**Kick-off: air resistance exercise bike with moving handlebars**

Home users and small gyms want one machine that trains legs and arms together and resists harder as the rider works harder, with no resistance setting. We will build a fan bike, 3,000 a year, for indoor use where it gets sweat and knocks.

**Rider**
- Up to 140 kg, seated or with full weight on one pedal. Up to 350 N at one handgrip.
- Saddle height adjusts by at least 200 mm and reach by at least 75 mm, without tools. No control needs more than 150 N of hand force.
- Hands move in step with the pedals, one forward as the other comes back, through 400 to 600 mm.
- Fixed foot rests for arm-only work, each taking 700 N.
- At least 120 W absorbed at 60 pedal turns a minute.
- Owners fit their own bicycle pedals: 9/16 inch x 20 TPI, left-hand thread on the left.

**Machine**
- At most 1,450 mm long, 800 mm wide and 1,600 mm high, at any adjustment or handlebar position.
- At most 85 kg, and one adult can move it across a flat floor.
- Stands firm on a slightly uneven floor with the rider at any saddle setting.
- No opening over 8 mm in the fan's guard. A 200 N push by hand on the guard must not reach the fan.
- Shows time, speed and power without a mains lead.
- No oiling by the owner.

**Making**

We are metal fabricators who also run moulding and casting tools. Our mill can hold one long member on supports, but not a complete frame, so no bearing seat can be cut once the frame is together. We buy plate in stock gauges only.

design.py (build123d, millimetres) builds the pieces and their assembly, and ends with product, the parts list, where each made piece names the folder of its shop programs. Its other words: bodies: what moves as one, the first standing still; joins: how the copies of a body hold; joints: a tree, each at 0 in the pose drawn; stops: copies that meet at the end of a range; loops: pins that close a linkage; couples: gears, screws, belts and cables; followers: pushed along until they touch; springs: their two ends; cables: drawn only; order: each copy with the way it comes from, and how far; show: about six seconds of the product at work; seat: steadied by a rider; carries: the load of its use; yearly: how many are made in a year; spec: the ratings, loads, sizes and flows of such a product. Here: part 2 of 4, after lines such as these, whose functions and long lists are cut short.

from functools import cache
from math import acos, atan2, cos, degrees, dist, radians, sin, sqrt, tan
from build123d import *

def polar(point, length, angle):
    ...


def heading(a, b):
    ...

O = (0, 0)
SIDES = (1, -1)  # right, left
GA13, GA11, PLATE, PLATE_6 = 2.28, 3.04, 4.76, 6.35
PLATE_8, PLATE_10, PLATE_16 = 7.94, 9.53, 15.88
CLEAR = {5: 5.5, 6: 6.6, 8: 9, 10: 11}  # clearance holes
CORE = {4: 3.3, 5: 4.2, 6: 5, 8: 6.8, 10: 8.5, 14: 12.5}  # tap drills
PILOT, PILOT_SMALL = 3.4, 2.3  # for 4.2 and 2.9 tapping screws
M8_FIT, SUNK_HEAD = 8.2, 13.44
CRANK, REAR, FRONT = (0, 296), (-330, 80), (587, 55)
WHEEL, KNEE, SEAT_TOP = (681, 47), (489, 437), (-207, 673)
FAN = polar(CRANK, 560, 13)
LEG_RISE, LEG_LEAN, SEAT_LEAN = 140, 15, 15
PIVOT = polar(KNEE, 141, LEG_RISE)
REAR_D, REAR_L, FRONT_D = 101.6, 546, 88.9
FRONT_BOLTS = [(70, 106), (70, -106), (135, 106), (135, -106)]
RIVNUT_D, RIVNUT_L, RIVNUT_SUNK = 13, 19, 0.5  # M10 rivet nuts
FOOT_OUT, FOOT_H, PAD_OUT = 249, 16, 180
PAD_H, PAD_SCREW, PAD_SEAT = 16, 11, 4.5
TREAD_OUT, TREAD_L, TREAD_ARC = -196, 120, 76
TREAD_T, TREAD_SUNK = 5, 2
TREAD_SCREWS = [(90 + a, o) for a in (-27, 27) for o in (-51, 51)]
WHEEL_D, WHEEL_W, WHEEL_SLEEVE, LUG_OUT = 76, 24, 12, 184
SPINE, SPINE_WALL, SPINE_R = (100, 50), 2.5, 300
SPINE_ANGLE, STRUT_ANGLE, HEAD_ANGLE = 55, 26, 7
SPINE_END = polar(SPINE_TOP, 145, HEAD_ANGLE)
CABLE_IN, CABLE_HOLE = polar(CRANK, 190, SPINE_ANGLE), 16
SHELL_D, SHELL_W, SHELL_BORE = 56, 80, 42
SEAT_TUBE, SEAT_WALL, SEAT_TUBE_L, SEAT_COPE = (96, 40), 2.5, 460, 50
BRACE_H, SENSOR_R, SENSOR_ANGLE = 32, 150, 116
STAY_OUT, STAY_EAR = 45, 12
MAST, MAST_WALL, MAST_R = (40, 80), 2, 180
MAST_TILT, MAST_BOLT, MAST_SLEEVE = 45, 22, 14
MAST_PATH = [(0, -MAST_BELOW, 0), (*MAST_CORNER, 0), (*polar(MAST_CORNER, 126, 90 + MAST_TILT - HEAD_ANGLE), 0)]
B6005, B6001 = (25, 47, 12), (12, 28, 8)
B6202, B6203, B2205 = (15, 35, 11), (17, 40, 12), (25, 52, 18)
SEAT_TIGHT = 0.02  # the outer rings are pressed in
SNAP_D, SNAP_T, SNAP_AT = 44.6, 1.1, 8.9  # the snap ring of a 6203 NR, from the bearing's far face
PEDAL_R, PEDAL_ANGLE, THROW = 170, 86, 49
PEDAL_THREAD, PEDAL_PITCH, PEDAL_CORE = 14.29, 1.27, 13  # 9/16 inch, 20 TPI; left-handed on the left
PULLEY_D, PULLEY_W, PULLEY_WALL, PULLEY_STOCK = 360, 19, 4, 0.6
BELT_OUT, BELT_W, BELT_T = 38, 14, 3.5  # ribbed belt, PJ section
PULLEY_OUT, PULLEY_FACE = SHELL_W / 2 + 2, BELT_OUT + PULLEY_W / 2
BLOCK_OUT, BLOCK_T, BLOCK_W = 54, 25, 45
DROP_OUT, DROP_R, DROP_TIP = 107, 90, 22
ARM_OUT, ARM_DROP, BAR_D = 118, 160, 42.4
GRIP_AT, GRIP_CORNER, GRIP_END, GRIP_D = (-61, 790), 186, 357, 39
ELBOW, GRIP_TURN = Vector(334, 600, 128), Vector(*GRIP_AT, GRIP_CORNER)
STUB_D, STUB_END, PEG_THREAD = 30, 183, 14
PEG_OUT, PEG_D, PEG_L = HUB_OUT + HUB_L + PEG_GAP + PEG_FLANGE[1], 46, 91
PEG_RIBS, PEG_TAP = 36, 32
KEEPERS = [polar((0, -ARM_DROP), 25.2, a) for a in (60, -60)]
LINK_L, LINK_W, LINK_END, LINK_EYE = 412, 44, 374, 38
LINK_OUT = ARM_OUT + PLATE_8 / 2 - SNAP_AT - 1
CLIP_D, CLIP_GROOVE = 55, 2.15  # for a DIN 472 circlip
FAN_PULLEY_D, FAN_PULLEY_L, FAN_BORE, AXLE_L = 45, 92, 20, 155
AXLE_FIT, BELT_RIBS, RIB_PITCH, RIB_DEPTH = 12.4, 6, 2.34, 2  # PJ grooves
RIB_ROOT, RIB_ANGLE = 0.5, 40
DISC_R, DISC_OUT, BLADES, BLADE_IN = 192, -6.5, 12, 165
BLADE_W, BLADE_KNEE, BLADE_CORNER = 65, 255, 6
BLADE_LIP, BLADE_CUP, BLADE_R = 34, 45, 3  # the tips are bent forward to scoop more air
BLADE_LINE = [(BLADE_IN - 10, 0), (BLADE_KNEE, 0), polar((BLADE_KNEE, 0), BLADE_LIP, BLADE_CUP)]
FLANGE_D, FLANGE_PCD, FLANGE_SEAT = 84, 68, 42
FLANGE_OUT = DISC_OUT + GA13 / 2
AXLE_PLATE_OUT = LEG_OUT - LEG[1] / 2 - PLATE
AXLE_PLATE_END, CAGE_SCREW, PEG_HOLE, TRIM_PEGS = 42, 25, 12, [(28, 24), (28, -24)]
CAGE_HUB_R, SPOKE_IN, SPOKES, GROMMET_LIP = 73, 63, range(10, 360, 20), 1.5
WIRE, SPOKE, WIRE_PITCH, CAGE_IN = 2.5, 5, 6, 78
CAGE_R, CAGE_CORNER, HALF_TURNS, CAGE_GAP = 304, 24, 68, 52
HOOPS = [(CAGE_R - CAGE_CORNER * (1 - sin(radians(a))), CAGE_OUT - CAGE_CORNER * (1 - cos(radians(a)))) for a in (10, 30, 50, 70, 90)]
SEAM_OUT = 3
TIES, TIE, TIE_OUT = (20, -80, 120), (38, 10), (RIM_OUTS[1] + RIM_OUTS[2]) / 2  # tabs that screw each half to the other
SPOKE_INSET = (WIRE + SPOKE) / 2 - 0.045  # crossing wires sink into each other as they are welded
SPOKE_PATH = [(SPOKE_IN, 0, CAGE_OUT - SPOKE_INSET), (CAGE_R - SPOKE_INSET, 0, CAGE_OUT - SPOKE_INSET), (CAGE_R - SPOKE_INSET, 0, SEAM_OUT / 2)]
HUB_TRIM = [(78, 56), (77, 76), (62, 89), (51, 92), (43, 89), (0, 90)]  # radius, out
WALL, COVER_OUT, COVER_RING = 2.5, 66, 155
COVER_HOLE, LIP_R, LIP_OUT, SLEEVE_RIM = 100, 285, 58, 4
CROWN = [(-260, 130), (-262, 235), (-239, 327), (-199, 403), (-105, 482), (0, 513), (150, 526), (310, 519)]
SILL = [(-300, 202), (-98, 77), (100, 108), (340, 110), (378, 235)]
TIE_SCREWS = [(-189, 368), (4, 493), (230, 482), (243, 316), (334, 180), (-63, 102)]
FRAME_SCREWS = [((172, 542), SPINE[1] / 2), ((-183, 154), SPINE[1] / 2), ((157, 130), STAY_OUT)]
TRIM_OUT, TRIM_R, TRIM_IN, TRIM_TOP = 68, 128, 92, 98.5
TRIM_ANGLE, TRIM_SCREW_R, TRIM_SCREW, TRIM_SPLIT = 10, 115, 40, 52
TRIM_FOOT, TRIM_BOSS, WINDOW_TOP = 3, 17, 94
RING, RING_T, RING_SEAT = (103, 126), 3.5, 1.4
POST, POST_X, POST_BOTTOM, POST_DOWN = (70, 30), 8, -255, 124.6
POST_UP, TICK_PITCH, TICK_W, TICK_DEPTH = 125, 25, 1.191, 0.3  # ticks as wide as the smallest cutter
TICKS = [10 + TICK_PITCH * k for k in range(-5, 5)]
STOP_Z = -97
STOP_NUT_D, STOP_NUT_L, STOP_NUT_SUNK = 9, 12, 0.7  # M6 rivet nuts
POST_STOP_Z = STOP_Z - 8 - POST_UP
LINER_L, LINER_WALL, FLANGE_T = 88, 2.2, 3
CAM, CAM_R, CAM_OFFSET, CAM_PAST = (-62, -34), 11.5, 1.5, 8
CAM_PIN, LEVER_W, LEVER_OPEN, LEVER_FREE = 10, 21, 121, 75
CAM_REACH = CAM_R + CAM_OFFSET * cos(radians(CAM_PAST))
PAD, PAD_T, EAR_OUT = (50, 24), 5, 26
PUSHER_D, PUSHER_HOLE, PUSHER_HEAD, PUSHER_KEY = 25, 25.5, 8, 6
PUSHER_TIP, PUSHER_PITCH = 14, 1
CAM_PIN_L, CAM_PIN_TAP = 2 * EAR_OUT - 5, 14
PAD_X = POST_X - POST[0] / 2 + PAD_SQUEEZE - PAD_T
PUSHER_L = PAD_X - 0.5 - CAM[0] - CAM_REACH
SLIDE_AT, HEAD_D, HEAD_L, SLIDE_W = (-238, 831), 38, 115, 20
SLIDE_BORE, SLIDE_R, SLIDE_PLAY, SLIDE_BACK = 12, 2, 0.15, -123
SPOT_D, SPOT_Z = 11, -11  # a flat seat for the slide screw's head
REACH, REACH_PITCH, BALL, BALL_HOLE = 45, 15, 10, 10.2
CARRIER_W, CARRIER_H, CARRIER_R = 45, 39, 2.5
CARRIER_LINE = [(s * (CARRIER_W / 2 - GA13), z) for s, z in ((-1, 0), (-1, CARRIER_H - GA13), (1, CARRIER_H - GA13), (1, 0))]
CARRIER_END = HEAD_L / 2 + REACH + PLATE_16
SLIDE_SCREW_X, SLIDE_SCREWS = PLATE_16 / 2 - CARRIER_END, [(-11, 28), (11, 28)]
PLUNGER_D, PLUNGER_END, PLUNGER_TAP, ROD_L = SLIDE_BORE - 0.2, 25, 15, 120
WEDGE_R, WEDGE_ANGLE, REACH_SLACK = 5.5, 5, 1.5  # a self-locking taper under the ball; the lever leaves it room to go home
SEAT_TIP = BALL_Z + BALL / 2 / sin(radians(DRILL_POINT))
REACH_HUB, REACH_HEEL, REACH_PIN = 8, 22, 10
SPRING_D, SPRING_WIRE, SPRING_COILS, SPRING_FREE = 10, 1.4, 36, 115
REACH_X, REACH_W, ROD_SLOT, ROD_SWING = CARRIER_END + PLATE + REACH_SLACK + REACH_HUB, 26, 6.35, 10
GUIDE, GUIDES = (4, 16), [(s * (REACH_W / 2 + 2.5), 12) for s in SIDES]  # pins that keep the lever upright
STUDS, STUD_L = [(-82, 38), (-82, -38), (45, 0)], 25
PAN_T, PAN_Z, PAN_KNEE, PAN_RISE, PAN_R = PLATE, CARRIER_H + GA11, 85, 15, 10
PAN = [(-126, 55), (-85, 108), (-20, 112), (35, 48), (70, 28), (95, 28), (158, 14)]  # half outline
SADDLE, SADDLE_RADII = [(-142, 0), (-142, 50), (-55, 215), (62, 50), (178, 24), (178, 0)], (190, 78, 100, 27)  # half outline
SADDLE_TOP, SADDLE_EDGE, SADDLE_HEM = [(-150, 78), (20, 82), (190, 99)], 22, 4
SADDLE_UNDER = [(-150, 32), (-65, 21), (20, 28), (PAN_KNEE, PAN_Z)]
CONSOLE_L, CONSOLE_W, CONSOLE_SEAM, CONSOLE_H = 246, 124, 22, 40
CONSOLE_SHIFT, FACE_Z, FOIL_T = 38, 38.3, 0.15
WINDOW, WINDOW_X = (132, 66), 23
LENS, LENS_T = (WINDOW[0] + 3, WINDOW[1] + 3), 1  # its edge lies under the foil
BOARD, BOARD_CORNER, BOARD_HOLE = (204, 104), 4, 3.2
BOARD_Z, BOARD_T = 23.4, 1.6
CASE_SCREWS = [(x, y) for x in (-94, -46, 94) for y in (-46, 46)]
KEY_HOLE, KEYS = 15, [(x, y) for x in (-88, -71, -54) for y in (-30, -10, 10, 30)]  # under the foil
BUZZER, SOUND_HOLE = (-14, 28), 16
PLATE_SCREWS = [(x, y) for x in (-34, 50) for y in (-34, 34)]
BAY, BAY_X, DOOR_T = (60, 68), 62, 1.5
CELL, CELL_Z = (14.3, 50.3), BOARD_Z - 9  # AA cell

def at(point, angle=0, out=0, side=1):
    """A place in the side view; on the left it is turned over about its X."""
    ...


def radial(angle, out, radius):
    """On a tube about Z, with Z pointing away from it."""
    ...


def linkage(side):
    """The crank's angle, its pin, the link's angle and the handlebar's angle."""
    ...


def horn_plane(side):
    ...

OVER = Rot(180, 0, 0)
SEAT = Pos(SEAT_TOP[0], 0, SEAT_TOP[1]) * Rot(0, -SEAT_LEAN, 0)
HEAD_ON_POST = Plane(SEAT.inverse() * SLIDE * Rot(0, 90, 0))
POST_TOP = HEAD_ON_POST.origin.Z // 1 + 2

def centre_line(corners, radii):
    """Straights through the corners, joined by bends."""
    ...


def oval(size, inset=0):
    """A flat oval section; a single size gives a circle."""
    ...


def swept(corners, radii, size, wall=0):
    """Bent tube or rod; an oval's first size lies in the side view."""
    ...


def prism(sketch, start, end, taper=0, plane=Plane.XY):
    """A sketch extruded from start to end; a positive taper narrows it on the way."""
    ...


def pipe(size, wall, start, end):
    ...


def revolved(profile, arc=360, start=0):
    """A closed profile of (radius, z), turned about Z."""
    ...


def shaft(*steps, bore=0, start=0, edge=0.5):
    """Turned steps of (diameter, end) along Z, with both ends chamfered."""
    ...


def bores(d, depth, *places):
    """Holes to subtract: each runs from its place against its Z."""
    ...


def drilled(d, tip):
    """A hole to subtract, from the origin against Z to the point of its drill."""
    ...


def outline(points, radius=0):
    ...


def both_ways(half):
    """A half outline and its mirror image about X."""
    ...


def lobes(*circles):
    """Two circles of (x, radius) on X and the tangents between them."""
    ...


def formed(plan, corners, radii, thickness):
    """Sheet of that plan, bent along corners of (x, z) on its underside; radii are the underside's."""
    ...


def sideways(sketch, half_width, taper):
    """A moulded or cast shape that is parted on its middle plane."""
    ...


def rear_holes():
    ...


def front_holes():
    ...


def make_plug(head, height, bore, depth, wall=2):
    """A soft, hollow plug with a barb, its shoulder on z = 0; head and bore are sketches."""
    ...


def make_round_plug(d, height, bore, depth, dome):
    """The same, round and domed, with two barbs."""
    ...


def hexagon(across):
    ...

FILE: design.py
def peg_section():
    with BuildSketch() as section:
        Circle(PEG_D / 2)
        with PolarLocations(PEG_D / 2 + 0.2, PEG_RIBS):
            Circle(1.1, mode=Mode.SUBTRACT)
        with PolarLocations(15, 6):
            Circle(4.5, mode=Mode.SUBTRACT)
        Circle(CORE[PEG_THREAD] / 2, mode=Mode.SUBTRACT)
    return section.sketch


def make_peg():
    with BuildPart() as peg:
        add(prism(peg_section(), 0, PEG_L))
        add(bores(PEG_THREAD, PEG_TAP, OVER), mode=Mode.SUBTRACT)
    return peg.part


def make_peg_cap():
    return make_round_plug(PEG_D - 2, 2.5, CORE[PEG_THREAD], 20, 0.5)

# ---------------------------------------------------------------- fan and cage
def belt_grooves():
    return [BELT_OUT + (k - (BELT_RIBS - 1) / 2) * RIB_PITCH for k in range(BELT_RIBS)]


def make_fan_pulley():  # grooves for a PJ belt, and a shoulder that squares the flange
    r, end = FAN_PULLEY_D / 2, FAN_PULLEY_L / 2
    root = RIB_ROOT / 2
    flank = root + RIB_DEPTH * tan(radians(RIB_ANGLE / 2))
    with BuildPart() as pulley:
        add(shaft((FLANGE_SEAT, FLANGE_OUT + PLATE_6), (FAN_PULLEY_D, end), bore=FAN_BORE, start=-end))
        add(bores(B6001[1] - SEAT_TIGHT, 2 * B6001[2], (0, 0, end)) + bores(B6001[1] - SEAT_TIGHT, B6001[2], OVER * Pos(0, 0, end)), mode=Mode.SUBTRACT)
        add([revolved([(r - RIB_DEPTH, z - root), (r, z - flank), (r, z + flank), (r - RIB_DEPTH, z + root)]) for z in belt_grooves()], mode=Mode.SUBTRACT)
    return pulley.part


def flange_screws():
    return [polar(O, FLANGE_PCD / 2, a) for a in range(30, 360, 60)]


def make_fan_flange():
    with BuildPart() as flange:
        add(prism(oval(FLANGE_D) - oval(FLANGE_SEAT + 0.3), 0, PLATE_6))
        with Locations(*flange_screws()):
            Hole(6 / 2, 20)
    return flange.part


def make_fan_disc():
    with BuildPart() as disc:
        with BuildSketch():
            Circle(DISC_R)
            Circle(FLANGE_SEAT / 2 + 0.15, mode=Mode.SUBTRACT)
            with PolarLocations(DISC_R, BLADES):
                Rectangle(DISC_R - BLADE_IN, GA13 + 0.2, mode=Mode.SUBTRACT)
            with Locations(*flange_screws()):
                Circle(CLEAR[6] / 2, mode=Mode.SUBTRACT)
        extrude(amount=GA13)
    return disc.part


def blade_plan(tip):
    with BuildSketch() as plan:
        add(outline(both_ways([(BLADE_IN, 14), (BLADE_IN + 20, BLADE_W / 2), (tip, BLADE_W / 2)]), BLADE_CORNER))
        with Locations((BLADE_IN, 0)):
            Rectangle(DISC_R - BLADE_IN, GA13 + 0.2, mode=Mode.SUBTRACT)
    return plan.sketch


def make_blade():
    with BuildPart() as blade:
        add(formed(blade_plan(CAGE_R), BLADE_LINE, [BLADE_R + GA13], GA13))
        fillet(blade.faces().sort_by(Axis.Z)[-1].edges().sort_by(SortBy.LENGTH)[:2], BLADE_CORNER)
    return blade.part


def make_fan_axle():
    return shaft((B6001[0], AXLE_L / 2), start=-AXLE_L / 2, edge=1)


def make_fan_sleeve():
    return shaft((16, FAN_PULLEY_L - 3 * B6001[2]), bore=AXLE_FIT, edge=0)


def make_fan_spacer():
    return shaft((16, AXLE_PLATE_OUT - 6 - FAN_PULLEY_L / 2), bore=AXLE_FIT, edge=0)


def spiral_radii():
    return [CAGE_IN + k * WIRE_PITCH / 2 for k in range(HALF_TURNS)]


def make_cage_spiral():  # one coiled wire for the rings of a face
    turns = [Edge.make_circle(r, Plane((WIRE_PITCH * (k % 2 - 0.5) / 2, 0, 0)), 180 * (k % 2), 180 * (k % 2 + 1)) for k, r in enumerate(spiral_radii())]
    with BuildPart() as spiral:
        with BuildSketch(Plane(turns[0] @ 0, z_dir=(0, 1, 0))):
            Circle(WIRE / 2)
        sweep(path=Wire(turns))
    return spiral.part


def make_cage_hoop(k):  # open at the back for the belt
    with BuildPart() as hoop:
        with BuildSketch(Plane.XZ.rotated((0, 0, CAGE_GAP / 2 - 180))):
            with Locations((HOOPS[k][0], 0)):
                Circle(WIRE / 2)
        revolve(axis=Axis.Z, revolution_arc=360 - CAGE_GAP)
    return hoop.part


def make_cage_spoke():
    return swept(SPOKE_PATH, (CAGE_CORNER - SPOKE_INSET,), SPOKE)


def make_cage_tie():  # welded inside the rim of one half, it reaches under the hoops of the other
    with BuildPart() as tie:
        with BuildSketch():
            RectangleRounded(*TIE, 2)
        extrude(amount=GA11)
        with Locations((TIE_OUT, 0)):
            Hole(4 / 2, 20)
    return tie.part


def make_cage_hub():  # open for the adjuster and the grommets
    with BuildPart() as hub:
        with BuildSketch():
            Circle(CAGE_HUB_R)
            add(outline(both_ways([(-13.5, 13.5), (49, 13.5), (58, 5), (67, 5)]), 3), mode=Mode.SUBTRACT)
            with Locations((TRIM_PEGS[0][0], 0)):
                RectangleRounded(28, 66, 8, mode=Mode.SUBTRACT)
            with PolarLocations(CAGE_HUB_R, len(SPOKES), SPOKES[0]):
                Rectangle(2 * (CAGE_HUB_R - SPOKE_IN + 0.1), SPOKE + 0.1, mode=Mode.SUBTRACT)
        extrude(amount=PLATE)
        with Locations((0, CAGE_SCREW), (0, -CAGE_SCREW)):
            Hole(5 / 2, 20)
    return hub.part


def grooved(a, b, count, depth=0.6):
    """The line from a to b, with fine V grooves."""
    return [(a[0] + (b[0] - a[0]) * (k + f) / count, a[1] + (b[1] - a[1]) * (k + f) / count - sunk) for k in range(count) for f, sunk in ((0, 0), (0.4, 0), (0.7, depth))]


def hub_trim_room():
    return revolved([(0, 50), (75.7, 50), (74.6, 74.6), (60.8, 86.4), (51, 89.3), (43.4, 86.4), (0, 87.5)])


def hub_trim_notch():
    """Room for the fork leg."""
    return prism(outline([(-17, -90), (-17, 15), (-43, 88), (-100, 88), (-100, -90)]), 50, 95, -2)


def make_hub_trim(side=1):
    face = HUB_TRIM[:1] + grooved(*HUB_TRIM[1:3], 5) + HUB_TRIM[2:]
    seat = AXLE_PLATE_OUT + PLATE + GROMMET_LIP
    with BuildPart() as trim:
        add(revolved([(0, HUB_TRIM[0][1])] + face))
        add([hub_trim_room(), hub_trim_notch()], mode=Mode.SUBTRACT)
        with Locations(*TRIM_PEGS):
            add(revolved([(2.6, seat - 8), (3.6, seat - 8), (3.94, seat - 7), (4, seat), (5, seat), (5.3, 88), (2.2, 88)]))
    return trim.part if side > 0 else mirror(trim.part, Plane.XY)


# ---------------------------------------------------------------- drive covers
def crown_level(out, back, front):
    """The arched edge of a cover, set in by back at its rear and by front at its front."""
    arch = Edge.make_spline([Vector(p) for p in CROWN])
    points = [arch @ t + (arch % t).rotate(Axis.Z, -90) * (back + (front - back) * t) for t in (k / 8 for k in range(9))]
    with BuildSketch(Plane.XY.offset(out)) as level:
        with BuildLine():
            Spline(*points)
            Polyline(points[-1], (420, 300), (420, 0), (-200, 0), points[0])
        make_face()
    return level.sketch


def sill_level(inset):
    """The lower edge of a cover, which follows the rails."""
    with BuildSketch() as level:
        with BuildLine():
            Polyline(SILL[1], SILL[0], (-300, 600), (SILL[4][0], 600), SILL[4], SILL[3])
            ThreePointArc(*SILL[1:4])
        make_face()
        if inset:
            offset(amount=-inset, kind=Kind.INTERSECTION)
    return level.sketch


def sleeve_on(size, inset, foot, angle, end, slope):
    """An oval sleeve from foot, round a tube at that angle; it is cut off at end, with draft and a rounded rim."""
    with BuildPart() as sleeve:
        add(prism(oval(size, inset), 0, 200, plane=Plane(foot, x_dir=polar(O, 1, angle + 90), z_dir=polar(O, 1, angle))))
        split(bisect_by=Plane(polar(end, -inset, slope), z_dir=(*polar(O, 1, slope), 0.03)), keep=Keep.BOTTOM)
        fillet(sleeve.faces().sort_by(Axis(O, polar(O, 1, angle)))[-1].edges(), SLEEVE_RIM - inset)
        split(bisect_by=Plane.XY.offset(-2 - inset))
    return sleeve.part


@cache
def cover_body(inset):
    """The outer form of a cover, or with an inset the room inside it."""
    w, up = inset, 90 + SEAT_LEAN
    levels = [(-3 - w, w, w), (35 - 0.3 * w, 1 + w, 1 + w), (52 - 0.85 * w, 13 + 0.55 * w, 9 + 0.6 * w), (COVER_OUT - w, 54 + 0.2 * w, 24 + 0.3 * w)]
    lip = [(0, LIP_OUT - w), (LIP_R + w / 4, LIP_OUT - w), (2 * CAGE_R - LIP_R + w / 4, 2 * COVER_OUT - LIP_OUT - w), (0, 80)]
    with BuildPart() as body:
        loft([crown_level(*level) for level in levels], ruled=True)
        add(Solid.make_loft([(Pos(0, 0, out) * sill_level(back)).wire() for out, back in ((-8, w), (58 - 0.4 * w, w + 1), (70, 11 + 1.3 * w))], ruled=True),
            mode=Mode.INTERSECT)
        add(sleeve_on((112, 56), w, polar(SEAT_TOP, -300, up), up, polar(SEAT_TOP, -200, up), up))
        add(sleeve_on((112, 62), w, polar(CRANK, 200, SPINE_ANGLE), SPINE_ANGLE, (184, 559), 69))
        with Locations(CRANK):
            add(revolved([(0, 50), (COVER_RING + 5, 50), (COVER_RING + 5, COVER_OUT - w - 0.4), (TRIM_R + 2, TRIM_OUT - w), (0, TRIM_OUT - w)]))
        with Locations(FAN):
            add(revolved(lip), mode=Mode.SUBTRACT)
    return body.part

def cover_openings():
    """What the core leaves open: the cage, the three tubes and the stay."""
    cage = Pos(*FAN) * revolved([(0, -9), (CAGE_R + 6, -9), (CAGE_R + 4.5, LIP_OUT - WALL), (LIP_R, LIP_OUT - WALL), (LIP_R - 0.2, 70), (0, 70)])
    tubes = [(SEAT_TUBE, polar(SEAT_TOP, -230, 90 + SEAT_LEAN), 90 + SEAT_LEAN), (SPINE, polar(CRANK, 250, SPINE_ANGLE), SPINE_ANGLE),
        (SPINE, polar(REAR, 40, STRUT_ANGLE), STRUT_ANGLE)]
    gaps = [prism(oval(size, -1), 0, 160, plane=Plane(p, x_dir=polar(O, 1, a + 90), z_dir=polar(O, 1, a))) for size, p, a in tubes]
    stay = Pos(FRAME_SCREWS[2][0][0], 108) * prism(outline(both_ways([(-8, 13), (8, 13)])), -9, STAY_OUT + 1, 1)
    return [cage, *gaps, stay]

def cover_wells(side):
    """Screw wells, as (place, foot, floor, hole, radius): the six ties go in from the left."""
    ties = [(p, 0, 16, PILOT) if side > 0 else (p, 0, 3, 4.5) for p in TIE_SCREWS]
    return [(*tie, 4.7) for tie in ties] + [(p, foot, foot + WALL, CLEAR[5], 5.5) for p, foot in FRAME_SCREWS]


def well(radius, floor):
    return revolved([(0, floor), (radius, floor), (radius + (70 - floor) / 80, 70), (0, 70)])


def trim_screws():
    return [polar(O, TRIM_SCREW_R, a) for a in (TRIM_SCREW, -TRIM_SCREW, 180)]


def make_cover(side=1):
    with BuildPart() as cover:
        add(cover_body(0))
        for room in (cover_body(WALL), *cover_openings()):
            add(room, mode=Mode.SUBTRACT)
        split(bisect_by=Plane.XY)
        for point, foot, floor, hole, radius in cover_wells(side):
            add(Pos(*point) * well(radius + 2.1, foot) & cover_body(WALL / 2))
            add([Pos(*point) * well(radius, floor), *bores(hole, floor - foot, (*point, floor))], mode=Mode.SUBTRACT)
        with Locations(Pos(*CRANK) * Rot(0, 0, TRIM_ANGLE)):
            with Locations(*trim_screws()):
                add(revolved([(0, TRIM_OUT - TRIM_BOSS), (4.05, TRIM_OUT - TRIM_BOSS), (4.2, TRIM_OUT - 1), (0, TRIM_OUT - 1)]))
                add(bores(PILOT, TRIM_BOSS, (0, 0, TRIM_OUT)), mode=Mode.SUBTRACT)
            add(bores(2 * COVER_HOLE, 6, (0, 0, TRIM_OUT)), mode=Mode.SUBTRACT)
        with Locations(FAN):
            with PolarLocations(LIP_R, 21, 166, 60, endpoint=True):
                add(prism(outline(both_ways([(-2, 1.5), (7, 1.5)])), LIP_OUT - WALL, 70, -2), mode=Mode.SUBTRACT)
    return cover.part if side > 0 else mirror(cover.part, Plane.XY)


def trim_room():
    return revolved([(0, 60), (TRIM_R - WALL + 0.3, 60), (TRIM_R - WALL - 1, TRIM_TOP - WALL - 1), (TRIM_R - WALL - 2, TRIM_TOP - WALL), (0, TRIM_TOP - WALL)])


def wedge(angle, taper):
    """The front sector of the trim ring, with draft on its two ends."""
    return prism(outline([(0, 0), polar(O, 260, -angle), polar(O, 260, angle)]), TRIM_OUT, TRIM_TOP + 1, taper)


def trim_shell(floor, screws):
    """The drum round the crank, with a hollow post for each screw."""
    with BuildPart() as shell:
        add(revolved([(TRIM_IN, TRIM_OUT), (TRIM_R, TRIM_OUT), (TRIM_R - 1, TRIM_TOP), (TRIM_IN, TRIM_TOP)]))
        add(trim_room() - [Pos(*p) * revolved([(0, floor), (4, floor), (4.4, TRIM_TOP), (0, TRIM_TOP)]) for p in screws], mode=Mode.SUBTRACT)
        with Locations(*screws):
            add(revolved([(0, floor), (2.25, floor), (2.6, TRIM_TOP), (0, TRIM_TOP)]), mode=Mode.SUBTRACT)
    return shell.part


def make_trim_ring():
    inner, outer = RING
    with BuildPart() as ring:
        add(revolved([(inner - 0.2, 0), (outer, 0), *grooved((outer - 0.1, RING_T - 1), (inner, RING_T), 8), (inner, RING_T)]))
        with Locations(*((*p, RING_T) for p in trim_screws())):
            CounterBoreHole(4.5 / 2, 9 / 2, RING_T - RING_SEAT, RING_T)
    return ring.part


def trim_lug(side):
    """The foot by which the large segment reaches under the small one, and the wall that carries it."""
    foot, end = TRIM_OUT + TRIM_FOOT, TRIM_SPLIT + 1.8
    with BuildPart() as lug:
        add(revolved([(106, TRIM_OUT), (TRIM_R - 1.5, TRIM_OUT), (TRIM_R - 1.5, foot), (106, foot)], 18, side * (end - 9) - 9))
        add(revolved([(106, TRIM_OUT), (TRIM_R - 1.5, TRIM_OUT), (TRIM_R - 2, TRIM_TOP - 1), (105.5, TRIM_TOP - 1)],
            4, side * (end - 1) - 2) & wedge(end, -1) - wedge(TRIM_SPLIT, -1))
        add(bores(4.5, 10, (*polar(O, TRIM_SCREW_R, side * TRIM_SCREW), foot)), mode=Mode.SUBTRACT)
    return lug.part


def make_large_trim():
    with BuildPart() as trim:
        add(trim_shell(TRIM_OUT, trim_screws()[2:]))
        add(wedge(TRIM_SPLIT, -1), mode=Mode.SUBTRACT)
        add([trim_lug(s) for s in SIDES])
    return trim.part


def trim_window():
    """The link swings through here."""
    return prism(outline(both_ways([(80, 50), (135, 85)])), TRIM_OUT, WINDOW_TOP, 2)


def make_small_trim():
    foot = TRIM_OUT + TRIM_FOOT
    with BuildPart() as trim:
        add(trim_shell(foot, trim_screws()[:2]))
        add(wedge(TRIM_SPLIT - 0.2, 1), mode=Mode.INTERSECT)
        split(bisect_by=Plane.XY.offset(foot))
        add(trim_window(), mode=Mode.SUBTRACT)
    return trim.part


# ---------------------------------------------------------------- seat post
def make_post():
    with BuildPart() as post:
        add(Pos(POST_X, 0) * pipe(POST, SEAT_WALL, POST_BOTTOM, POST_TOP))
        add(bores(HEAD_D, 120, HEAD_ON_POST.offset(60)), mode=Mode.SUBTRACT)
        add(bores(STOP_NUT_D, 6, radial(180, POST_STOP_Z, POST[0] / 2 - POST_X)), mode=Mode.SUBTRACT)
        with Locations(*((POST_X, -POST[1] / 2, z) for z in TICKS)):
            Box(POST[0], 2 * TICK_DEPTH, TICK_W, mode=Mode.SUBTRACT)
    return max(post.solids(), key=lambda s: s.volume)


def diamond(across, radius=0):
    return outline([polar(O, across / sqrt(2), 90 * k) for k in range(4)], radius)


def ball_seats():
    return [Pos(k * REACH_PITCH, 0, -HEAD_D / 2) * OVER for k in range(-REACH // REACH_PITCH, REACH // REACH_PITCH + 1)]


def make_post_head():  # the ball's conical seats are drilled from below
    with BuildPart() as head:
        add(prism(oval(HEAD_D) - diamond(SLIDE_W + SLIDE_PLAY), -HEAD_L / 2, HEAD_L / 2, plane=Plane.YZ))
        add([p * drilled(BALL_HOLE, HEAD_D / 2 + SEAT_TIP) for p in ball_seats()], mode=Mode.SUBTRACT)
    return head.part


def liner_bore():
    return Pos(POST_X, 0) * prism(oval(POST, -0.15), -LINER_L - 5, 10)


def liner_window():
    return at(CAM) * sideways(outline(both_ways([(0, PAD[0] / 2 + 0.7), (48, PAD[0] / 2 + 0.7)])), PAD[1] / 2 + 0.5, 1)


def make_liner(side=1):
    def band(size, inset, low, high):
        wedge_ = outline([(0, low), (30, low + 0.5), (30, high - 0.5), (0, high)])
        return prism(oval(size, inset), low - 1, high + 1) & prism(wedge_, -60, 60, plane=Plane.YZ)

    with BuildPart() as liner:
        add(Pos(POST_X, 0) * band(POST, -0.15 - LINER_WALL, -LINER_L, 1))
        add(band(SEAT_TUBE, 0, 0, FLANGE_T))
        add([band(SEAT_TUBE, SEAT_WALL + 0.15, z, z + 2.4) for z in (-4, -8, 16 - LINER_L, 10 - LINER_L, 4 - LINER_L)])
        add([liner_bore(), liner_window()], mode=Mode.SUBTRACT)
    return liner.part if side < 0 else mirror(liner.part, Plane.XZ)


def collar_hem():
    """What lies under the collar's lower edge and behind its ears."""
    x, z = CAM
    with BuildSketch() as hem:
        with BuildLine():
            Polyline((x - 15, z), (-100, z), (-100, -80), (70, -80), (70, -9), (16, -14))
            Spline((16, -14), (0, -28), (-18, z - 15), tangents=[(-1, -0.1), (-1, 0)])
            Line((-18, z - 15), (x, z - 15))
            RadiusArc((x, z - 15), (x - 15, z), 15)
        make_face()
    return prism(hem.sketch, -50, 50, plane=Plane.XZ)


def collar_room():
    lugs = outline(both_ways([(-100, EAR_OUT - 2.6), (-18, EAR_OUT - 2.6)]))
    return prism(oval(SEAT_TUBE, -0.15), FLANGE_T, -60, -0.7) + prism(lugs, CAM[1] + 15, -60, -0.7)


def collar_moulding():
    x, z = CAM
    with BuildSketch() as ear:
        with Locations(CAM):
            Circle(15)
        add(outline([(x + 6, z - 20), (0, z - 20), (0, z + 18), (x + 6, z + 18), (x + 6, z + 13)]))
        add(outline([(x, z - 15), (x + 7, z - 15), (x + 7, z + 15), (x, z + 15)]))
    with BuildPart() as collar:
        add(prism(oval(SEAT_TUBE, -2.6), FLANGE_T + 3, -60, -0.7))
        fillet(collar.edges().group_by(Axis.Z)[-1], 2)
        add(prism(outline(both_ways([(-100, EAR_OUT - 0.2), (-15.5, EAR_OUT - 0.2)])), z + 18, -60, -0.7) & prism(ear.sketch, -40, 40, plane=Plane.XZ))
        add([collar_room(), collar_hem(), Pos(POST_X, 0) * prism(oval(POST, -1), 0, 10)], mode=Mode.SUBTRACT)
    return collar.part


def make_collar():
    with BuildPart() as collar:
        add(collar_moulding())
        add(bores(CLEAR[6], 60, at(CAM, 0, 30)), mode=Mode.SUBTRACT)
    return collar.part


def height_lever_casting():
    centre = polar(O, CAM_OFFSET, CAM_PAST)
    with BuildSketch() as side_view:
        with Locations(centre):
            Circle(CAM_R)
        add(outline([(0, 0), (centre[0], -10), (CAM_REACH, -10), (CAM_REACH, centre[1])]))  # the heel stops it just past centre
        add(outline([(-4, 2), (-27, -8), (-42, -120), (-36.5, -120.5), (-21.5, -13), (-3, -5)], 1.5))
    tip = outline([(-LEVER_W / 2, 30), (-LEVER_W / 2, -119), (LEVER_W / 2, -119), (LEVER_W / 2, 30)], LEVER_W / 2 - 0.5)
    with BuildPart() as lever:
        add(prism(side_view.sketch, -LEVER_W, LEVER_W))
        add(prism(tip, -20, 50, plane=Plane.ZY), mode=Mode.INTERSECT)
        add(sideways(oval(CAM_PIN - 2), LEVER_W, -1), mode=Mode.SUBTRACT)
    return lever.part


def make_height_lever():
    with BuildPart() as lever:
        add(height_lever_casting())
        Hole(CAM_PIN / 2, 20)
    return lever.part


def make_cam_pin():
    with BuildPart() as pin:
        add(shaft((CAM_PIN - 0.08, CAM_PIN_L / 2), bore=CORE[6], start=-CAM_PIN_L / 2))
        add(bores(6, CAM_PIN_TAP, (0, 0, CAM_PIN_L / 2), OVER * Pos(0, 0, CAM_PIN_L / 2)), mode=Mode.SUBTRACT)
    return pin.part


def clamp_block_blank():
    return shaft((PUSHER_D, PUSHER_HEAD), (PUSHER_TIP, PUSHER_L), bore=PUSHER_KEY - 0.1)


def make_clamp_block():  # the greased cam presses on it; with the lever off, a hexagon key sets it in the shoe or takes it out
    return clamp_block_blank() - prism(hexagon(PUSHER_KEY + 0.05), 0, PUSHER_L)


def pad_plan():
    with BuildSketch() as plan:
        RectangleRounded(*PAD, 2)
    return plan.sketch


def make_clamp_shoe():
    return prism(pad_plan() - oval(PUSHER_TIP), 0, PLATE_6)


def make_clamp_pad():  # 90 Shore A, hollowed to the post
    with BuildPart() as pad:
        add(prism(pad_plan(), 0, POST[1] / 2, 0.6))
        add(bores(POST[1], 2 * PAD[0], Pos(PAD[0], 0, PAD_T + POST[1] / 2) * Rot(0, 90, 0)), mode=Mode.SUBTRACT)
    return pad.part


# ---------------------------------------------------------------- saddle and slide
def make_slide_tube():  # bright square bar, drilled through
    with BuildPart() as tube:
        add(prism(diamond(SLIDE_W, SLIDE_R) - oval(SLIDE_BORE), SLIDE_BACK, CARRIER_END, plane=Plane.YZ))
        add(bores(BALL_HOLE, 15, (0, 0, 15)) + bores(CLEAR[6], 30, (SLIDE_SCREW_X, 0, 15)), mode=Mode.SUBTRACT)
        add(bores(SPOT_D, 5, (SLIDE_SCREW_X, 0, SPOT_Z)), mode=Mode.SUBTRACT)
    return tube.part


def make_slide_plate():
    with BuildPart() as plate:
        add(prism(outline([(-8, -20), (8, -20), (CARRIER_W / 2, -3), (CARRIER_W / 2, CARRIER_H), (-CARRIER_W / 2, CARRIER_H), (-CARRIER_W / 2, -3)], 3), 0, PLATE))
        Hole(CLEAR[6] / 2, 20)
        with Locations(*GUIDES):
            Hole((GUIDE[0] - SEAT_TIGHT) / 2, 20)
        with Locations(*((*p, PLATE) for p in SLIDE_SCREWS)):
            CounterSinkHole(CLEAR[6] / 2, SUNK_HEAD / 2, counter_sink_angle=90)
    return plate.part


def make_slide_plug():
    return make_plug(diamond(SLIDE_W, SLIDE_R), 3, oval(SLIDE_BORE), 9)


def make_carrier():
    """X runs across it."""
    with BuildPart() as carrier:
        add(formed(outline(both_ways([(-CARRIER_W, CARRIER_END), (CARRIER_W, CARRIER_END)])), CARRIER_LINE, [CARRIER_R] * 2, GA13))
        with Locations((0, STUDS[2][0])):
            Hole(CLEAR[8] / 2, 60)
    return carrier.part


def block_outline(bottom):
    x, z = CARRIER_W / 2 - GA13 - 0.15, CARRIER_H - GA13
    return outline([(-x, bottom), (x, bottom), (x, z - 3), (x - 3, z), (3 - x, z), (-x, z - 3)])


def make_rear_block():
    with BuildPart() as block:
        add(prism(block_outline(1) - diamond(SLIDE_W, SLIDE_R - 1), 0, PLATE_16))
        add(bores(6, CARRIER_H, Pos(0, CARRIER_H, PLATE_16 / 2) * Rot(-90, 0, 0)), mode=Mode.SUBTRACT)
    return block.part


def make_front_block():
    with BuildPart() as block:
        add(prism(block_outline(15), 0, PLATE_16))
        with Locations(*SLIDE_SCREWS):
            Hole(6 / 2, 20)
    return block.part


def make_saddle_plate():
    with BuildPart() as plate:
        add(prism(outline(both_ways([(-98, 54), (-66, 54), (65, 18), (CARRIER_END - 5, 18)]), 8), 0, GA11))
        with Locations(*STUDS):
            Hole(CLEAR[8] / 2, 20)
    return plate.part


def pan_plan():
    return outline(both_ways(PAN), 10)


PAN_LINE = [(-150, PAN_Z), (PAN_KNEE, PAN_Z), polar((PAN_KNEE, PAN_Z), 110, PAN_RISE)]
PAN_NECK = Plane.YZ.offset(PAN_KNEE + 5)


def make_saddle_pan():
    with BuildPart() as pan:
        add(formed(pan_plan(), PAN_LINE, [PAN_R + PAN_T], PAN_T))
        nose = pan.faces().filter_by(lambda f: f.normal_at().Z < -0.5).sort_by(Axis.X)[-1]
        split(bisect_by=PAN_NECK, keep=Keep.BOTTOM)
        extrude(Pos(0, 0, PAN_T / 2 / cos(radians(PAN_RISE))) * nose, PAN_T / 2, both=True)  # the nose's edge is square to the plate
        with Locations(*STUDS):
            Hole(M8_FIT / 2, 60)
    return pan.part


def saddle_under():
    """What lies below the saddle's edge."""
    with BuildSketch() as under:
        with BuildLine():
            Spline(*SADDLE_UNDER, tangents=[(1, -0.15), polar(O, 1, PAN_RISE)])
            far = polar(SADDLE_UNDER[-1], 160, PAN_RISE)
            Polyline(SADDLE_UNDER[-1], far, (far[0], -20), (-200, -20), (-200, SADDLE_UNDER[0][1]), SADDLE_UNDER[0])
        make_face()
    return prism(under.sketch, -200, 200, plane=Plane.XZ)


def saddle_recess():
    return prism(pan_plan(), 0, PAN_Z + PAN_T).split(PAN_NECK, Keep.BOTTOM) + make_saddle_pan()


@cache
def make_saddle():  # self-skinning foam, without a sewn cover
    with BuildSketch() as side_view:
        with BuildLine():
            ThreePointArc(*SADDLE_TOP)
            Polyline(SADDLE_TOP[-1], (SADDLE_TOP[-1][0], 0), (SADDLE_TOP[0][0], 0), SADDLE_TOP[0])
        make_face()
    with BuildPart() as saddle:
        with BuildSketch():
            with BuildLine():
                add(centre_line(SADDLE, SADDLE_RADII))
                mirror(about=Plane.XZ)
            make_face()
        extrude(amount=120, dir=(0, 0, 1))
        add(prism(side_view.sketch, -200, 200, plane=Plane.XZ), mode=Mode.INTERSECT)
        fillet(saddle.faces().sort_by(Axis.Z)[-1].edges(), SADDLE_EDGE)
        add(saddle_under(), mode=Mode.SUBTRACT)
        fillet(saddle.edges(Select.NEW), SADDLE_HEM)
        add(saddle_recess(), mode=Mode.SUBTRACT)
        add(bores(14, 3, *((*p, PAN_Z + PAN_T + 2) for p in STUDS)), mode=Mode.SUBTRACT)
    return saddle.part


def make_plunger():  # its cone lifts the ball into a seat; its taper then wedges the slide down into the head's vee
    r, slope = PLUNGER_D / 2, tan(radians(WEDGE_ANGLE))
    wedge_ = [(WEDGE_R - 3 * slope, -3), (r, (r - WEDGE_R) / slope)]
    with BuildPart() as plunger:
        add(revolved([(0, -13), (1.5, -13), (1.5, -7.5), *wedge_, (r, PLUNGER_END - 0.5), (r - 0.5, PLUNGER_END), (0, PLUNGER_END)]))
        add(bores(6, PLUNGER_TAP, (0, 0, PLUNGER_END)) + bores(CORE[6], PLUNGER_TAP + 4, (0, 0, PLUNGER_END)), mode=Mode.SUBTRACT)
    return plunger.part


def make_lock_spring():
    return pipe(SPRING_D, SPRING_WIRE, 0, CARRIER_END - PLUNGER_END)


def reach_lever_casting():
    x, y = -REACH_HUB, REACH_HEEL
    with BuildSketch() as side_view:
        Circle(REACH_HUB)
        add(outline([(x, -7), (0, -7), (0, y - 7), (6, y - 3), (58, 2), (60, 8), (3, y + 4), (x, y)], 1.5))
    with BuildPart() as lever:
        add(sideways(side_view.sketch, REACH_W / 2, 1.5))
        add(sideways(oval(REACH_PIN - 1.5), LEVER_W, -2), mode=Mode.SUBTRACT)
    return lever.part


def make_reach_lever():
    with BuildPart() as lever:
        add(reach_lever_casting())
        Hole(REACH_PIN / 2, 20)
        with BuildSketch(Plane.YZ):
            SlotCenterPoint((ROD_SWING / 2, 0), (0, 0), ROD_SLOT)
        extrude(amount=-REACH_HUB - 1, mode=Mode.SUBTRACT)
    return lever.part


def barrel_blank():
    return shaft((REACH_PIN - 0.08, REACH_W / 2), start=-REACH_W / 2)


def make_barrel_nut():  # its place on the rod sets the lever's slack
    with BuildPart() as nut:
        add(barrel_blank())
        add(bores(6, 12, radial(0, 0, 6)), mode=Mode.SUBTRACT)
    return nut.part


# ---------------------------------------------------------------- console
def mast_screws():
    return [Pos(0, s * MAST_BOLT) * radial(0, 0, MAST[0] / 2) for s in SIDES]


def make_mast():
    with BuildPart() as mast:
        add(swept(MAST_PATH, (MAST_R,), MAST, MAST_WALL))
        add(bores(CLEAR[8], MAST[0], *mast_screws()) + bores(MAST_SLEEVE + 0.5, MAST_WALL, *mast_screws()), mode=Mode.SUBTRACT)
        add(bores(CABLE_HOLE, 10, radial(180, 0, 25)), mode=Mode.SUBTRACT)
    return mast.part


def make_mast_plug():
    return make_plug(oval(MAST), 5, oval(MAST, MAST_WALL), 20)

def make_console_plate():
    with BuildPart() as plate:
        add(prism(outline(both_ways([(-44, 50), (60, 50)]), 6), 0, GA11))
        Hole(24 / 2, 20)
        with Locations((BUZZER[0] + CONSOLE_SHIFT, BUZZER[1])):
            Hole(SOUND_HOLE / 2, 20)
        with Locations(*PLATE_SCREWS):
            Hole(4.5 / 2, 20)
    return plate.part


def console_outline(side_in, end_in=None):
    x, y = CONSOLE_L / 2 - (side_in if end_in is None else end_in), CONSOLE_W / 2 - side_in
    with BuildSketch() as shape:
        with BuildLine():
            for s in SIDES:
                Line((14 - x, s * y), (x - 14, s * y))
                ThreePointArc((s * (x - 14), -y), (s * x, 0), (s * (x - 14), y))
        make_face()
        fillet(shape.vertices(), max(18 - side_in, 6))
    return shape.sketch


def console_loft(*levels):
    with BuildPart() as body:
        loft([Pos(0, 0, z) * console_outline(*insets) for z, *insets in levels], ruled=True)
    return body.part


def back_room():
    return console_loft((WALL, 7.5, 15.5), (12, 3, 3.4), (CONSOLE_SEAM, WALL, WALL))

def back_wells():
    return [Pos(*p) * revolved([(0, -1), (3.5, -1), (3.2, BOARD_Z - 2), (0, BOARD_Z - 2)]) for p in CASE_SCREWS]


def make_console_back():
    with BuildPart() as back:
        add(console_loft((0, 6, 14), (11, 0.4, 0.4), (CONSOLE_SEAM, 0, 0)))
        add(back_room(), mode=Mode.SUBTRACT)
        with Locations(*CASE_SCREWS):
            add(revolved([(0, 1), (5.2, 1), (4.9, BOARD_Z), (0, BOARD_Z)]))
            add(bores(BOARD_HOLE, 5, (0, 0, BOARD_Z)), mode=Mode.SUBTRACT)
        add(back_wells(), mode=Mode.SUBTRACT)
        with Locations((-CONSOLE_SHIFT, 0)):
            Hole(24 / 2, 5)
            with Locations(*PLATE_SCREWS):
                add(revolved([(0, 1), (4.2, 1), (4, 13), (0, 13)]))
                Hole(PILOT / 2, 20)
        with Locations(BUZZER, *(polar(BUZZER, SOUND_HOLE / 3, 60 * k) for k in range(6))):
            Hole(3 / 2, 5)
        with Locations((BAY_X, 0)):
            Box(*BAY, 10, mode=Mode.SUBTRACT)
            Box(BAY[0], BAY[1] + 5, 2 * DOOR_T, mode=Mode.SUBTRACT)
            Box(14, BAY[1] + 12, 10, mode=Mode.SUBTRACT)  # for a fingernail under the door
    return back.part


def face_outline(inset):
    """The recess for the foil, which is wider round the keys."""
    with BuildSketch() as shape:
        add(console_outline(7 + inset, 9 + inset))
        for s in SIDES:
            add(outline([(-42 - inset / 2, s * (CONSOLE_W / 2 - 7 - inset)), (-36 - inset / 2, s * (CONSOLE_W / 2 - 13 - inset)),
                (130, s * (CONSOLE_W / 2 - 13 - inset)), (130, s * 70), (-42, s * 70)]), mode=Mode.SUBTRACT)
    return shape.sketch


def front_room():
    return console_loft((CONSOLE_SEAM, WALL, WALL), (32, 2.9, 2.9), (FACE_Z - WALL, 5.5, 5.5))


def make_console_front():
    with BuildPart() as front:
        add(console_loft((CONSOLE_SEAM, 0, 0), (33, 0.4, 0.4), (CONSOLE_H, 5, 5)))
        add([front_room(), prism(face_outline(0), FACE_Z, CONSOLE_H)], mode=Mode.SUBTRACT)
        with Locations(*CASE_SCREWS):
            add(revolved([(PILOT_SMALL / 2, BOARD_Z + BOARD_T), (3, BOARD_Z + BOARD_T), (3.2, FACE_Z - 2), (PILOT_SMALL / 2, FACE_Z - 2)]))
        add(bores(KEY_HOLE, 5, *((*p, FACE_Z) for p in KEYS)), mode=Mode.SUBTRACT)
        with Locations((WINDOW_X, 0, FACE_Z)):
            Box(*WINDOW, 10, mode=Mode.SUBTRACT)
            Box(LENS[0] + 0.4, LENS[1] + 0.4, 2 * LENS_T, mode=Mode.SUBTRACT)
    return front.part


def make_lens():  # bonded all round, it keeps sweat out
    with BuildPart() as lens:
        with BuildSketch():
            RectangleRounded(*LENS, 1.5)
        extrude(amount=LENS_T)
    return lens.part


def make_face_foil():
    with BuildPart() as foil:
        with BuildSketch():
            add(face_outline(0.5))
            with Locations((WINDOW_X, 0)):
                RectangleRounded(*WINDOW, 1.5, mode=Mode.SUBTRACT)
        extrude(amount=FOIL_T)
    return foil.part


def door_hook():
    """A barb behind the edge of the opening, with a ramp for each way."""
    x = BAY[0] / 2 - 0.2
    return outline([(x - 1.4, 0), (x, 0), (x, WALL - 0.15), (x + 0.75, WALL + 0.6), (x - 0.4, WALL + 2.6), (x - 1.3, WALL + 2.6)])


def make_battery_door():  # a pull with a fingernail bends its two tongues and frees it
    with BuildPart() as door:
        add(prism(outline(both_ways([(0.2 - BAY[0] / 2, BAY[1] / 2 + 2.3), (BAY[0] / 2 - 0.2, BAY[1] / 2 + 2.3)])), 0, DOOR_T))
        with PolarLocations(0, 2):
            add(prism(door_hook(), -6, 6, plane=Plane.XZ))
            with Locations((BAY[0] / 2, 7), (BAY[0] / 2, -7)):
                Box(32, 2, 12, mode=Mode.SUBTRACT)
            add(prism(outline([(11.3, 1), (12.7, 1), (12.5, CELL_Z - CELL[0] / 2 - 0.1), (11.5, CELL_Z - CELL[0] / 2 - 0.1)]), -29, 29, plane=Plane.XZ))
    return door.part


def make_board():
    with BuildPart() as board:
        with BuildSketch():
            RectangleRounded(*BOARD, BOARD_CORNER)
            with Locations(*CASE_SCREWS):
                Circle(BOARD_HOLE / 2, mode=Mode.SUBTRACT)
        extrude(amount=BOARD_T)
    return board.part


# ---------------------------------------------------------------- bought parts
def make_screw(head, d, length):
    r = d / 2
    across, high = {"cap": (1.5 * d + 1, d), "button": ({4: 7.6, 5: 9.5}.get(d, 1.75 * d), 0.55 * d), "sunk": (2.24 * d, 0), "tapping": (1.91 * d, 0.83 * d)}[head]
    tip = [(0, -length), (0.4, -length), (r, 0.8 * d - length)] if head == "tapping" else [(0, -length), (r - 0.6, -length), (r, 0.6 - length)]
    top = {"cap": [(r, 0), (across / 2, 0), (across / 2, 0.9 * high), (0.45 * across, high)], "sunk": [(r, -0.62 * d), (across / 2, 0)]}
    dome = [(r, 0), (across / 2, 0), (across / 2, 0.15 * high), (0.45 * across, 0.45 * high), (0.35 * across, 0.78 * high), (0.22 * across, high)]
    with BuildPart() as screw:
        add(revolved(tip + top.get(head, dome) + [(0, high)]))
        add(prism(hexagon(0.8 * d if head == "cap" else 0.6 * d), high - 0.35 * d, high), mode=Mode.SUBTRACT)
    return screw.part


def make_nut(d, across, height, crown=0):
    with BuildPart() as nut:
        add(prism(hexagon(across), 0, height))
        if crown:
            add(prism(oval(across - 1), height, height + crown))
        Hole(d / 2, 30)
    return nut.part


def make_ring(bore, d, height):
    return pipe(d, (d - bore) / 2, 0, height)


def make_bearing(size):
    """Inner and outer ring."""
    bore, d, width = size
    between = bore + 0.32 * (d - bore)
    return make_ring(bore, between, width), make_ring(between + 0.1, d, width)


def make_circlip():
    return make_ring(CLIP_D - 9.4, CLIP_D, 2) - Pos(-CLIP_D / 2, 0) * Box(14, 8, 6)


def make_grommet(bore, hole, barb, flange, panel):
    """z = 0 on the panel's outer face."""
    return shaft((barb, -panel), (hole, 0), (flange, GROMMET_LIP), bore=bore, start=-panel - GROMMET_LIP, edge=0)


def make_fork_bearing():
    inner, outer = make_bearing(B6203)
    return inner, outer + pipe(SNAP_D, 3, SNAP_AT, SNAP_AT + SNAP_T)


def make_belt():  # its ribs, which lie in the fan pulley's grooves, are left off
    def band(extra):
        return lobes((0, PULLEY_D / 2 + extra), (dist(CRANK, FAN), FAN_PULLEY_D / 2 + extra))

    return prism(band(BELT_T) - band(0), -BELT_W / 2, BELT_W / 2)


def make_adjuster():
    """An eye bolt whose shank lies in the axle slot; z = 0 on the plate."""
    eye = prism(lobes((0, 12), (24, 5)) - oval(AXLE_FIT), 0, 3)
    return eye + bores(8, 42, Pos(62, 0, -PLATE / 2) * Rot(0, 90, 0))


def make_seam_strip():
    r, z = CAGE_R + WIRE / 2, SEAM_OUT + WIRE / 2
    half = [(r, z), (r - 1.3, z), (r - 1.8, z - 0.4), (r - 1.9, z - 0.4), (r - 1.9, z + 1.5), (r + 1.5, z + 1.5)]
    return revolved([(x, -y) for x, y in half[::-1]] + half, 360 - CAGE_GAP, CAGE_GAP / 2 - 180)


def make_foot():
    return revolved([(0, 0), (25, 0), (25, 2), (22, FOOT_H), (5, FOOT_H), (5, 55), (0, 55)])


def make_saddle_stud():
    return shaft((8, 0), (14, 2), start=-STUD_L, edge=0)


def make_spindle():
    with BuildPart() as spindle:
        add(shaft((PEDAL_THREAD, 0), (18, 9), (12, 100), start=-13))
        with Locations((0, 10, 5), (0, -10, 5)):
            Box(20, 5, 8, mode=Mode.SUBTRACT)
    return spindle.part


def make_pedal():
    """A platform with open windows and ribbed edges; Z runs along the spindle."""
    plan = outline([(-14, 10), (14, 10), (49, 20), (49, 100), (14, 110), (-14, 110), (-49, 100), (-49, 20)], 6)
    with BuildPart() as pedal:
        add(prism(plan, -12.5, 12.5, plane=Plane.XZ))
        for s in SIDES:
            for window in ([(12, 20), (41, 27), (41, 52), (12, 62)], [(12, 69), (41, 59), (41, 93), (12, 100)]):
                add(prism(outline([(s * x, z) for x, z in window], 3), -13, 13, plane=Plane.XZ), mode=Mode.SUBTRACT)
            with Locations((s * 28, 0, 60)):
                Box(22, 16, 110, mode=Mode.SUBTRACT)
            with Locations(*((s * 49, y, 60) for y in (-7.5, -2.5, 2.5, 7.5))):
                Box(2.4, 2, 68, mode=Mode.SUBTRACT)
        add(prism(oval(26), 10, 110) + prism(oval(22), 110, 112))
        add(bores(12.1, 91, (0, 0, 100.5)), mode=Mode.SUBTRACT)
    return pedal.part


def make_display():
    top = FACE_Z - WALL - BOARD_Z - BOARD_T
    with BuildPart() as display:
        add(prism(outline(both_ways([(-WINDOW[0] / 2 - 3, WINDOW[1] / 2 + 3), (WINDOW[0] / 2 + 3, WINDOW[1] / 2 + 3)])), 4, top))
        with Locations((0, WINDOW[1] / 2 + 1, 2), (0, -WINDOW[1] / 2 - 1, 2)):
            Box(40, 2.5, 4)
    return display.part


def cell_places():
    return [Pos(BAY_X, 15 * (k - 1.5), CELL_Z) * Rot(0, 90 * (-1) ** k, 0) * Pos(0, 0, -CELL[1] / 2) for k in range(4)]


def make_cell_holder():
    with BuildPart() as holder:
        with Locations((BAY_X, 0, BOARD_Z - 7)):
            Box(57, 63, 14)
        with Locations((BAY_X, 0, BOARD_Z - 16)):
            Box(CELL[1], 60, 14, mode=Mode.SUBTRACT)
        add([p * prism(oval(CELL[0]), 0, CELL[1]) for p in cell_places()], mode=Mode.SUBTRACT)
    return holder.part


def make_cell():
    return shaft((CELL[0], CELL[1] - 1.2), (5.1, CELL[1]), edge=0.3)


# ---------------------------------------------------------------- assembly
if __name__ == "__main__":
    crank_angle, pin_at, link_angle, arm_angle = ({s: linkage(s)[k] for s in SIDES} for k in range(4))
    crank = {s: at(CRANK, crank_angle[s], 0, s) for s in SIDES}
    block = {s: at(CRANK, crank_angle[s] + 90, BLOCK_OUT, s) for s in SIDES}
    boss = {s: crank[s] * Pos(PEDAL_R, 0, DROP_OUT) for s in SIDES}
    pedal_at = {s: polar(CRANK, PEDAL_R, crank_angle[s]) for s in SIDES}
    link = {s: at(pin_at[s], link_angle[s], 0, s) for s in SIDES}
    fork = {s: link[s] * Pos(LINK_L, 0, LINK_OUT) for s in SIDES}
    arm = {s: at(PIVOT, arm_angle[s]) for s in SIDES}
    fan = {s: at(FAN, LEG_LEAN, 0, s) for s in SIDES}
    trim = {s: at(CRANK, TRIM_ANGLE, 0, s) for s in SIDES}
    wheel = {s: at(WHEEL, 0, LUG_OUT + PLATE, s) for s in SIDES}
    plate_face = AXLE_PLATE_OUT + PLATE
    ALONG_X, END_ON = Rot(0, 90, 0), Plane.YZ.location
    nut_plate = at(SPINE_END, HEAD_ANGLE + 90) * Rot(90, 0, 0) * Pos(0, 0, -PLATE_8)
    pulley = at(CRANK, SENSOR_ANGLE, PULLEY_FACE - PULLEY_WALL / 2)
    ties = [fan[s] * radial(a, 0, CAGE_R - WIRE / 2 - GA11) for s in SIDES for a in TIES]
    tie_washers = [p * Pos(TIE_OUT, 0, GA11 + WIRE) for p in ties]

    def on_grip(s):
        """The grip tube is bent in one plane, so the left one is the right one turned over."""
        bend_plane = Pos(*GRIP_AT) * Rot(0, 0, heading(tuple(ELBOW), GRIP_AT))
        return arm[s] * (Location() if s > 0 else bend_plane * OVER * bend_plane.inverse())

    def on_horn(s):
        return arm[s] * horn_plane(s).location * Rot(0, 0, 90 - 90 * s)

    rivet_nuts = [at(REAR) * radial(a, o, REAR_D / 2) for d, a, o in rear_holes() if d == RIVNUT_D] + [at(FRONT) * radial(a, o, FRONT_D / 2) for a, o in FRONT_BOLTS]
    bracket_screws = [p * Pos(0, 0, PLATE) for p in rivet_nuts[:4] + rivet_nuts[6:]]
    pad_screws = [at(REAR, 0, TREAD_OUT) * radial(a, o, REAR_D / 2 + TREAD_T - TREAD_SUNK) for a, o in TREAD_SCREWS]
    pad_screws += [Pos(FRONT[0], s * PAD_OUT + k * PAD_SCREW, PAD_SEAT) * OVER for s in SIDES for k in SIDES]
    cover_screws = [at(p, 0, 3, -1) for p in TIE_SCREWS]
    frame_screws = [at(p, 0, foot + WALL, s) for s in SIDES for p, foot in FRAME_SCREWS]
    small_nuts = [at(REAR) * radial(a, o, REAR_D / 2) for _, a, o in rear_holes()[6:]] + [at(FRONT) * radial(a, o, FRONT_D / 2) for _, a, o in front_holes()[4:]]
    small_nuts += [at(p, 0, foot, s) for s in SIDES for p, foot in FRAME_SCREWS[:2]]
    stop_screws = [SEAT * radial(180, STOP_Z, SEAT_TUBE[0] / 2), SEAT * radial(180, POST_STOP_Z, POST[0] / 2 - POST_X)]
    keepers = [arm[s] * Pos(*p) * Rot(90 + 90 * s, 0, 0) * Pos(0, 0, PLATE_8 / 2 - ARM_OUT) for s in SIDES for p in KEEPERS]
    pad_back = SEAT * Pos(PAD_X, 0, CAM[1]) * ALONG_X
    ring_screws = [trim[s] * Pos(*p, TRIM_TOP + RING_SEAT) for s in SIDES for p in trim_screws()]
    crank_in, crank_out = make_bearing(B6005)
    fan_in, fan_out = make_bearing(B6001)
    peg_in, peg_out = make_bearing(B6202)
    fork_in, fork_out = make_fork_bearing()
    link_in, link_out = make_bearing(B2205)
    crank_bearings = [at(CRANK, 0, SHELL_W / 2 - B6005[2], s) for s in SIDES]
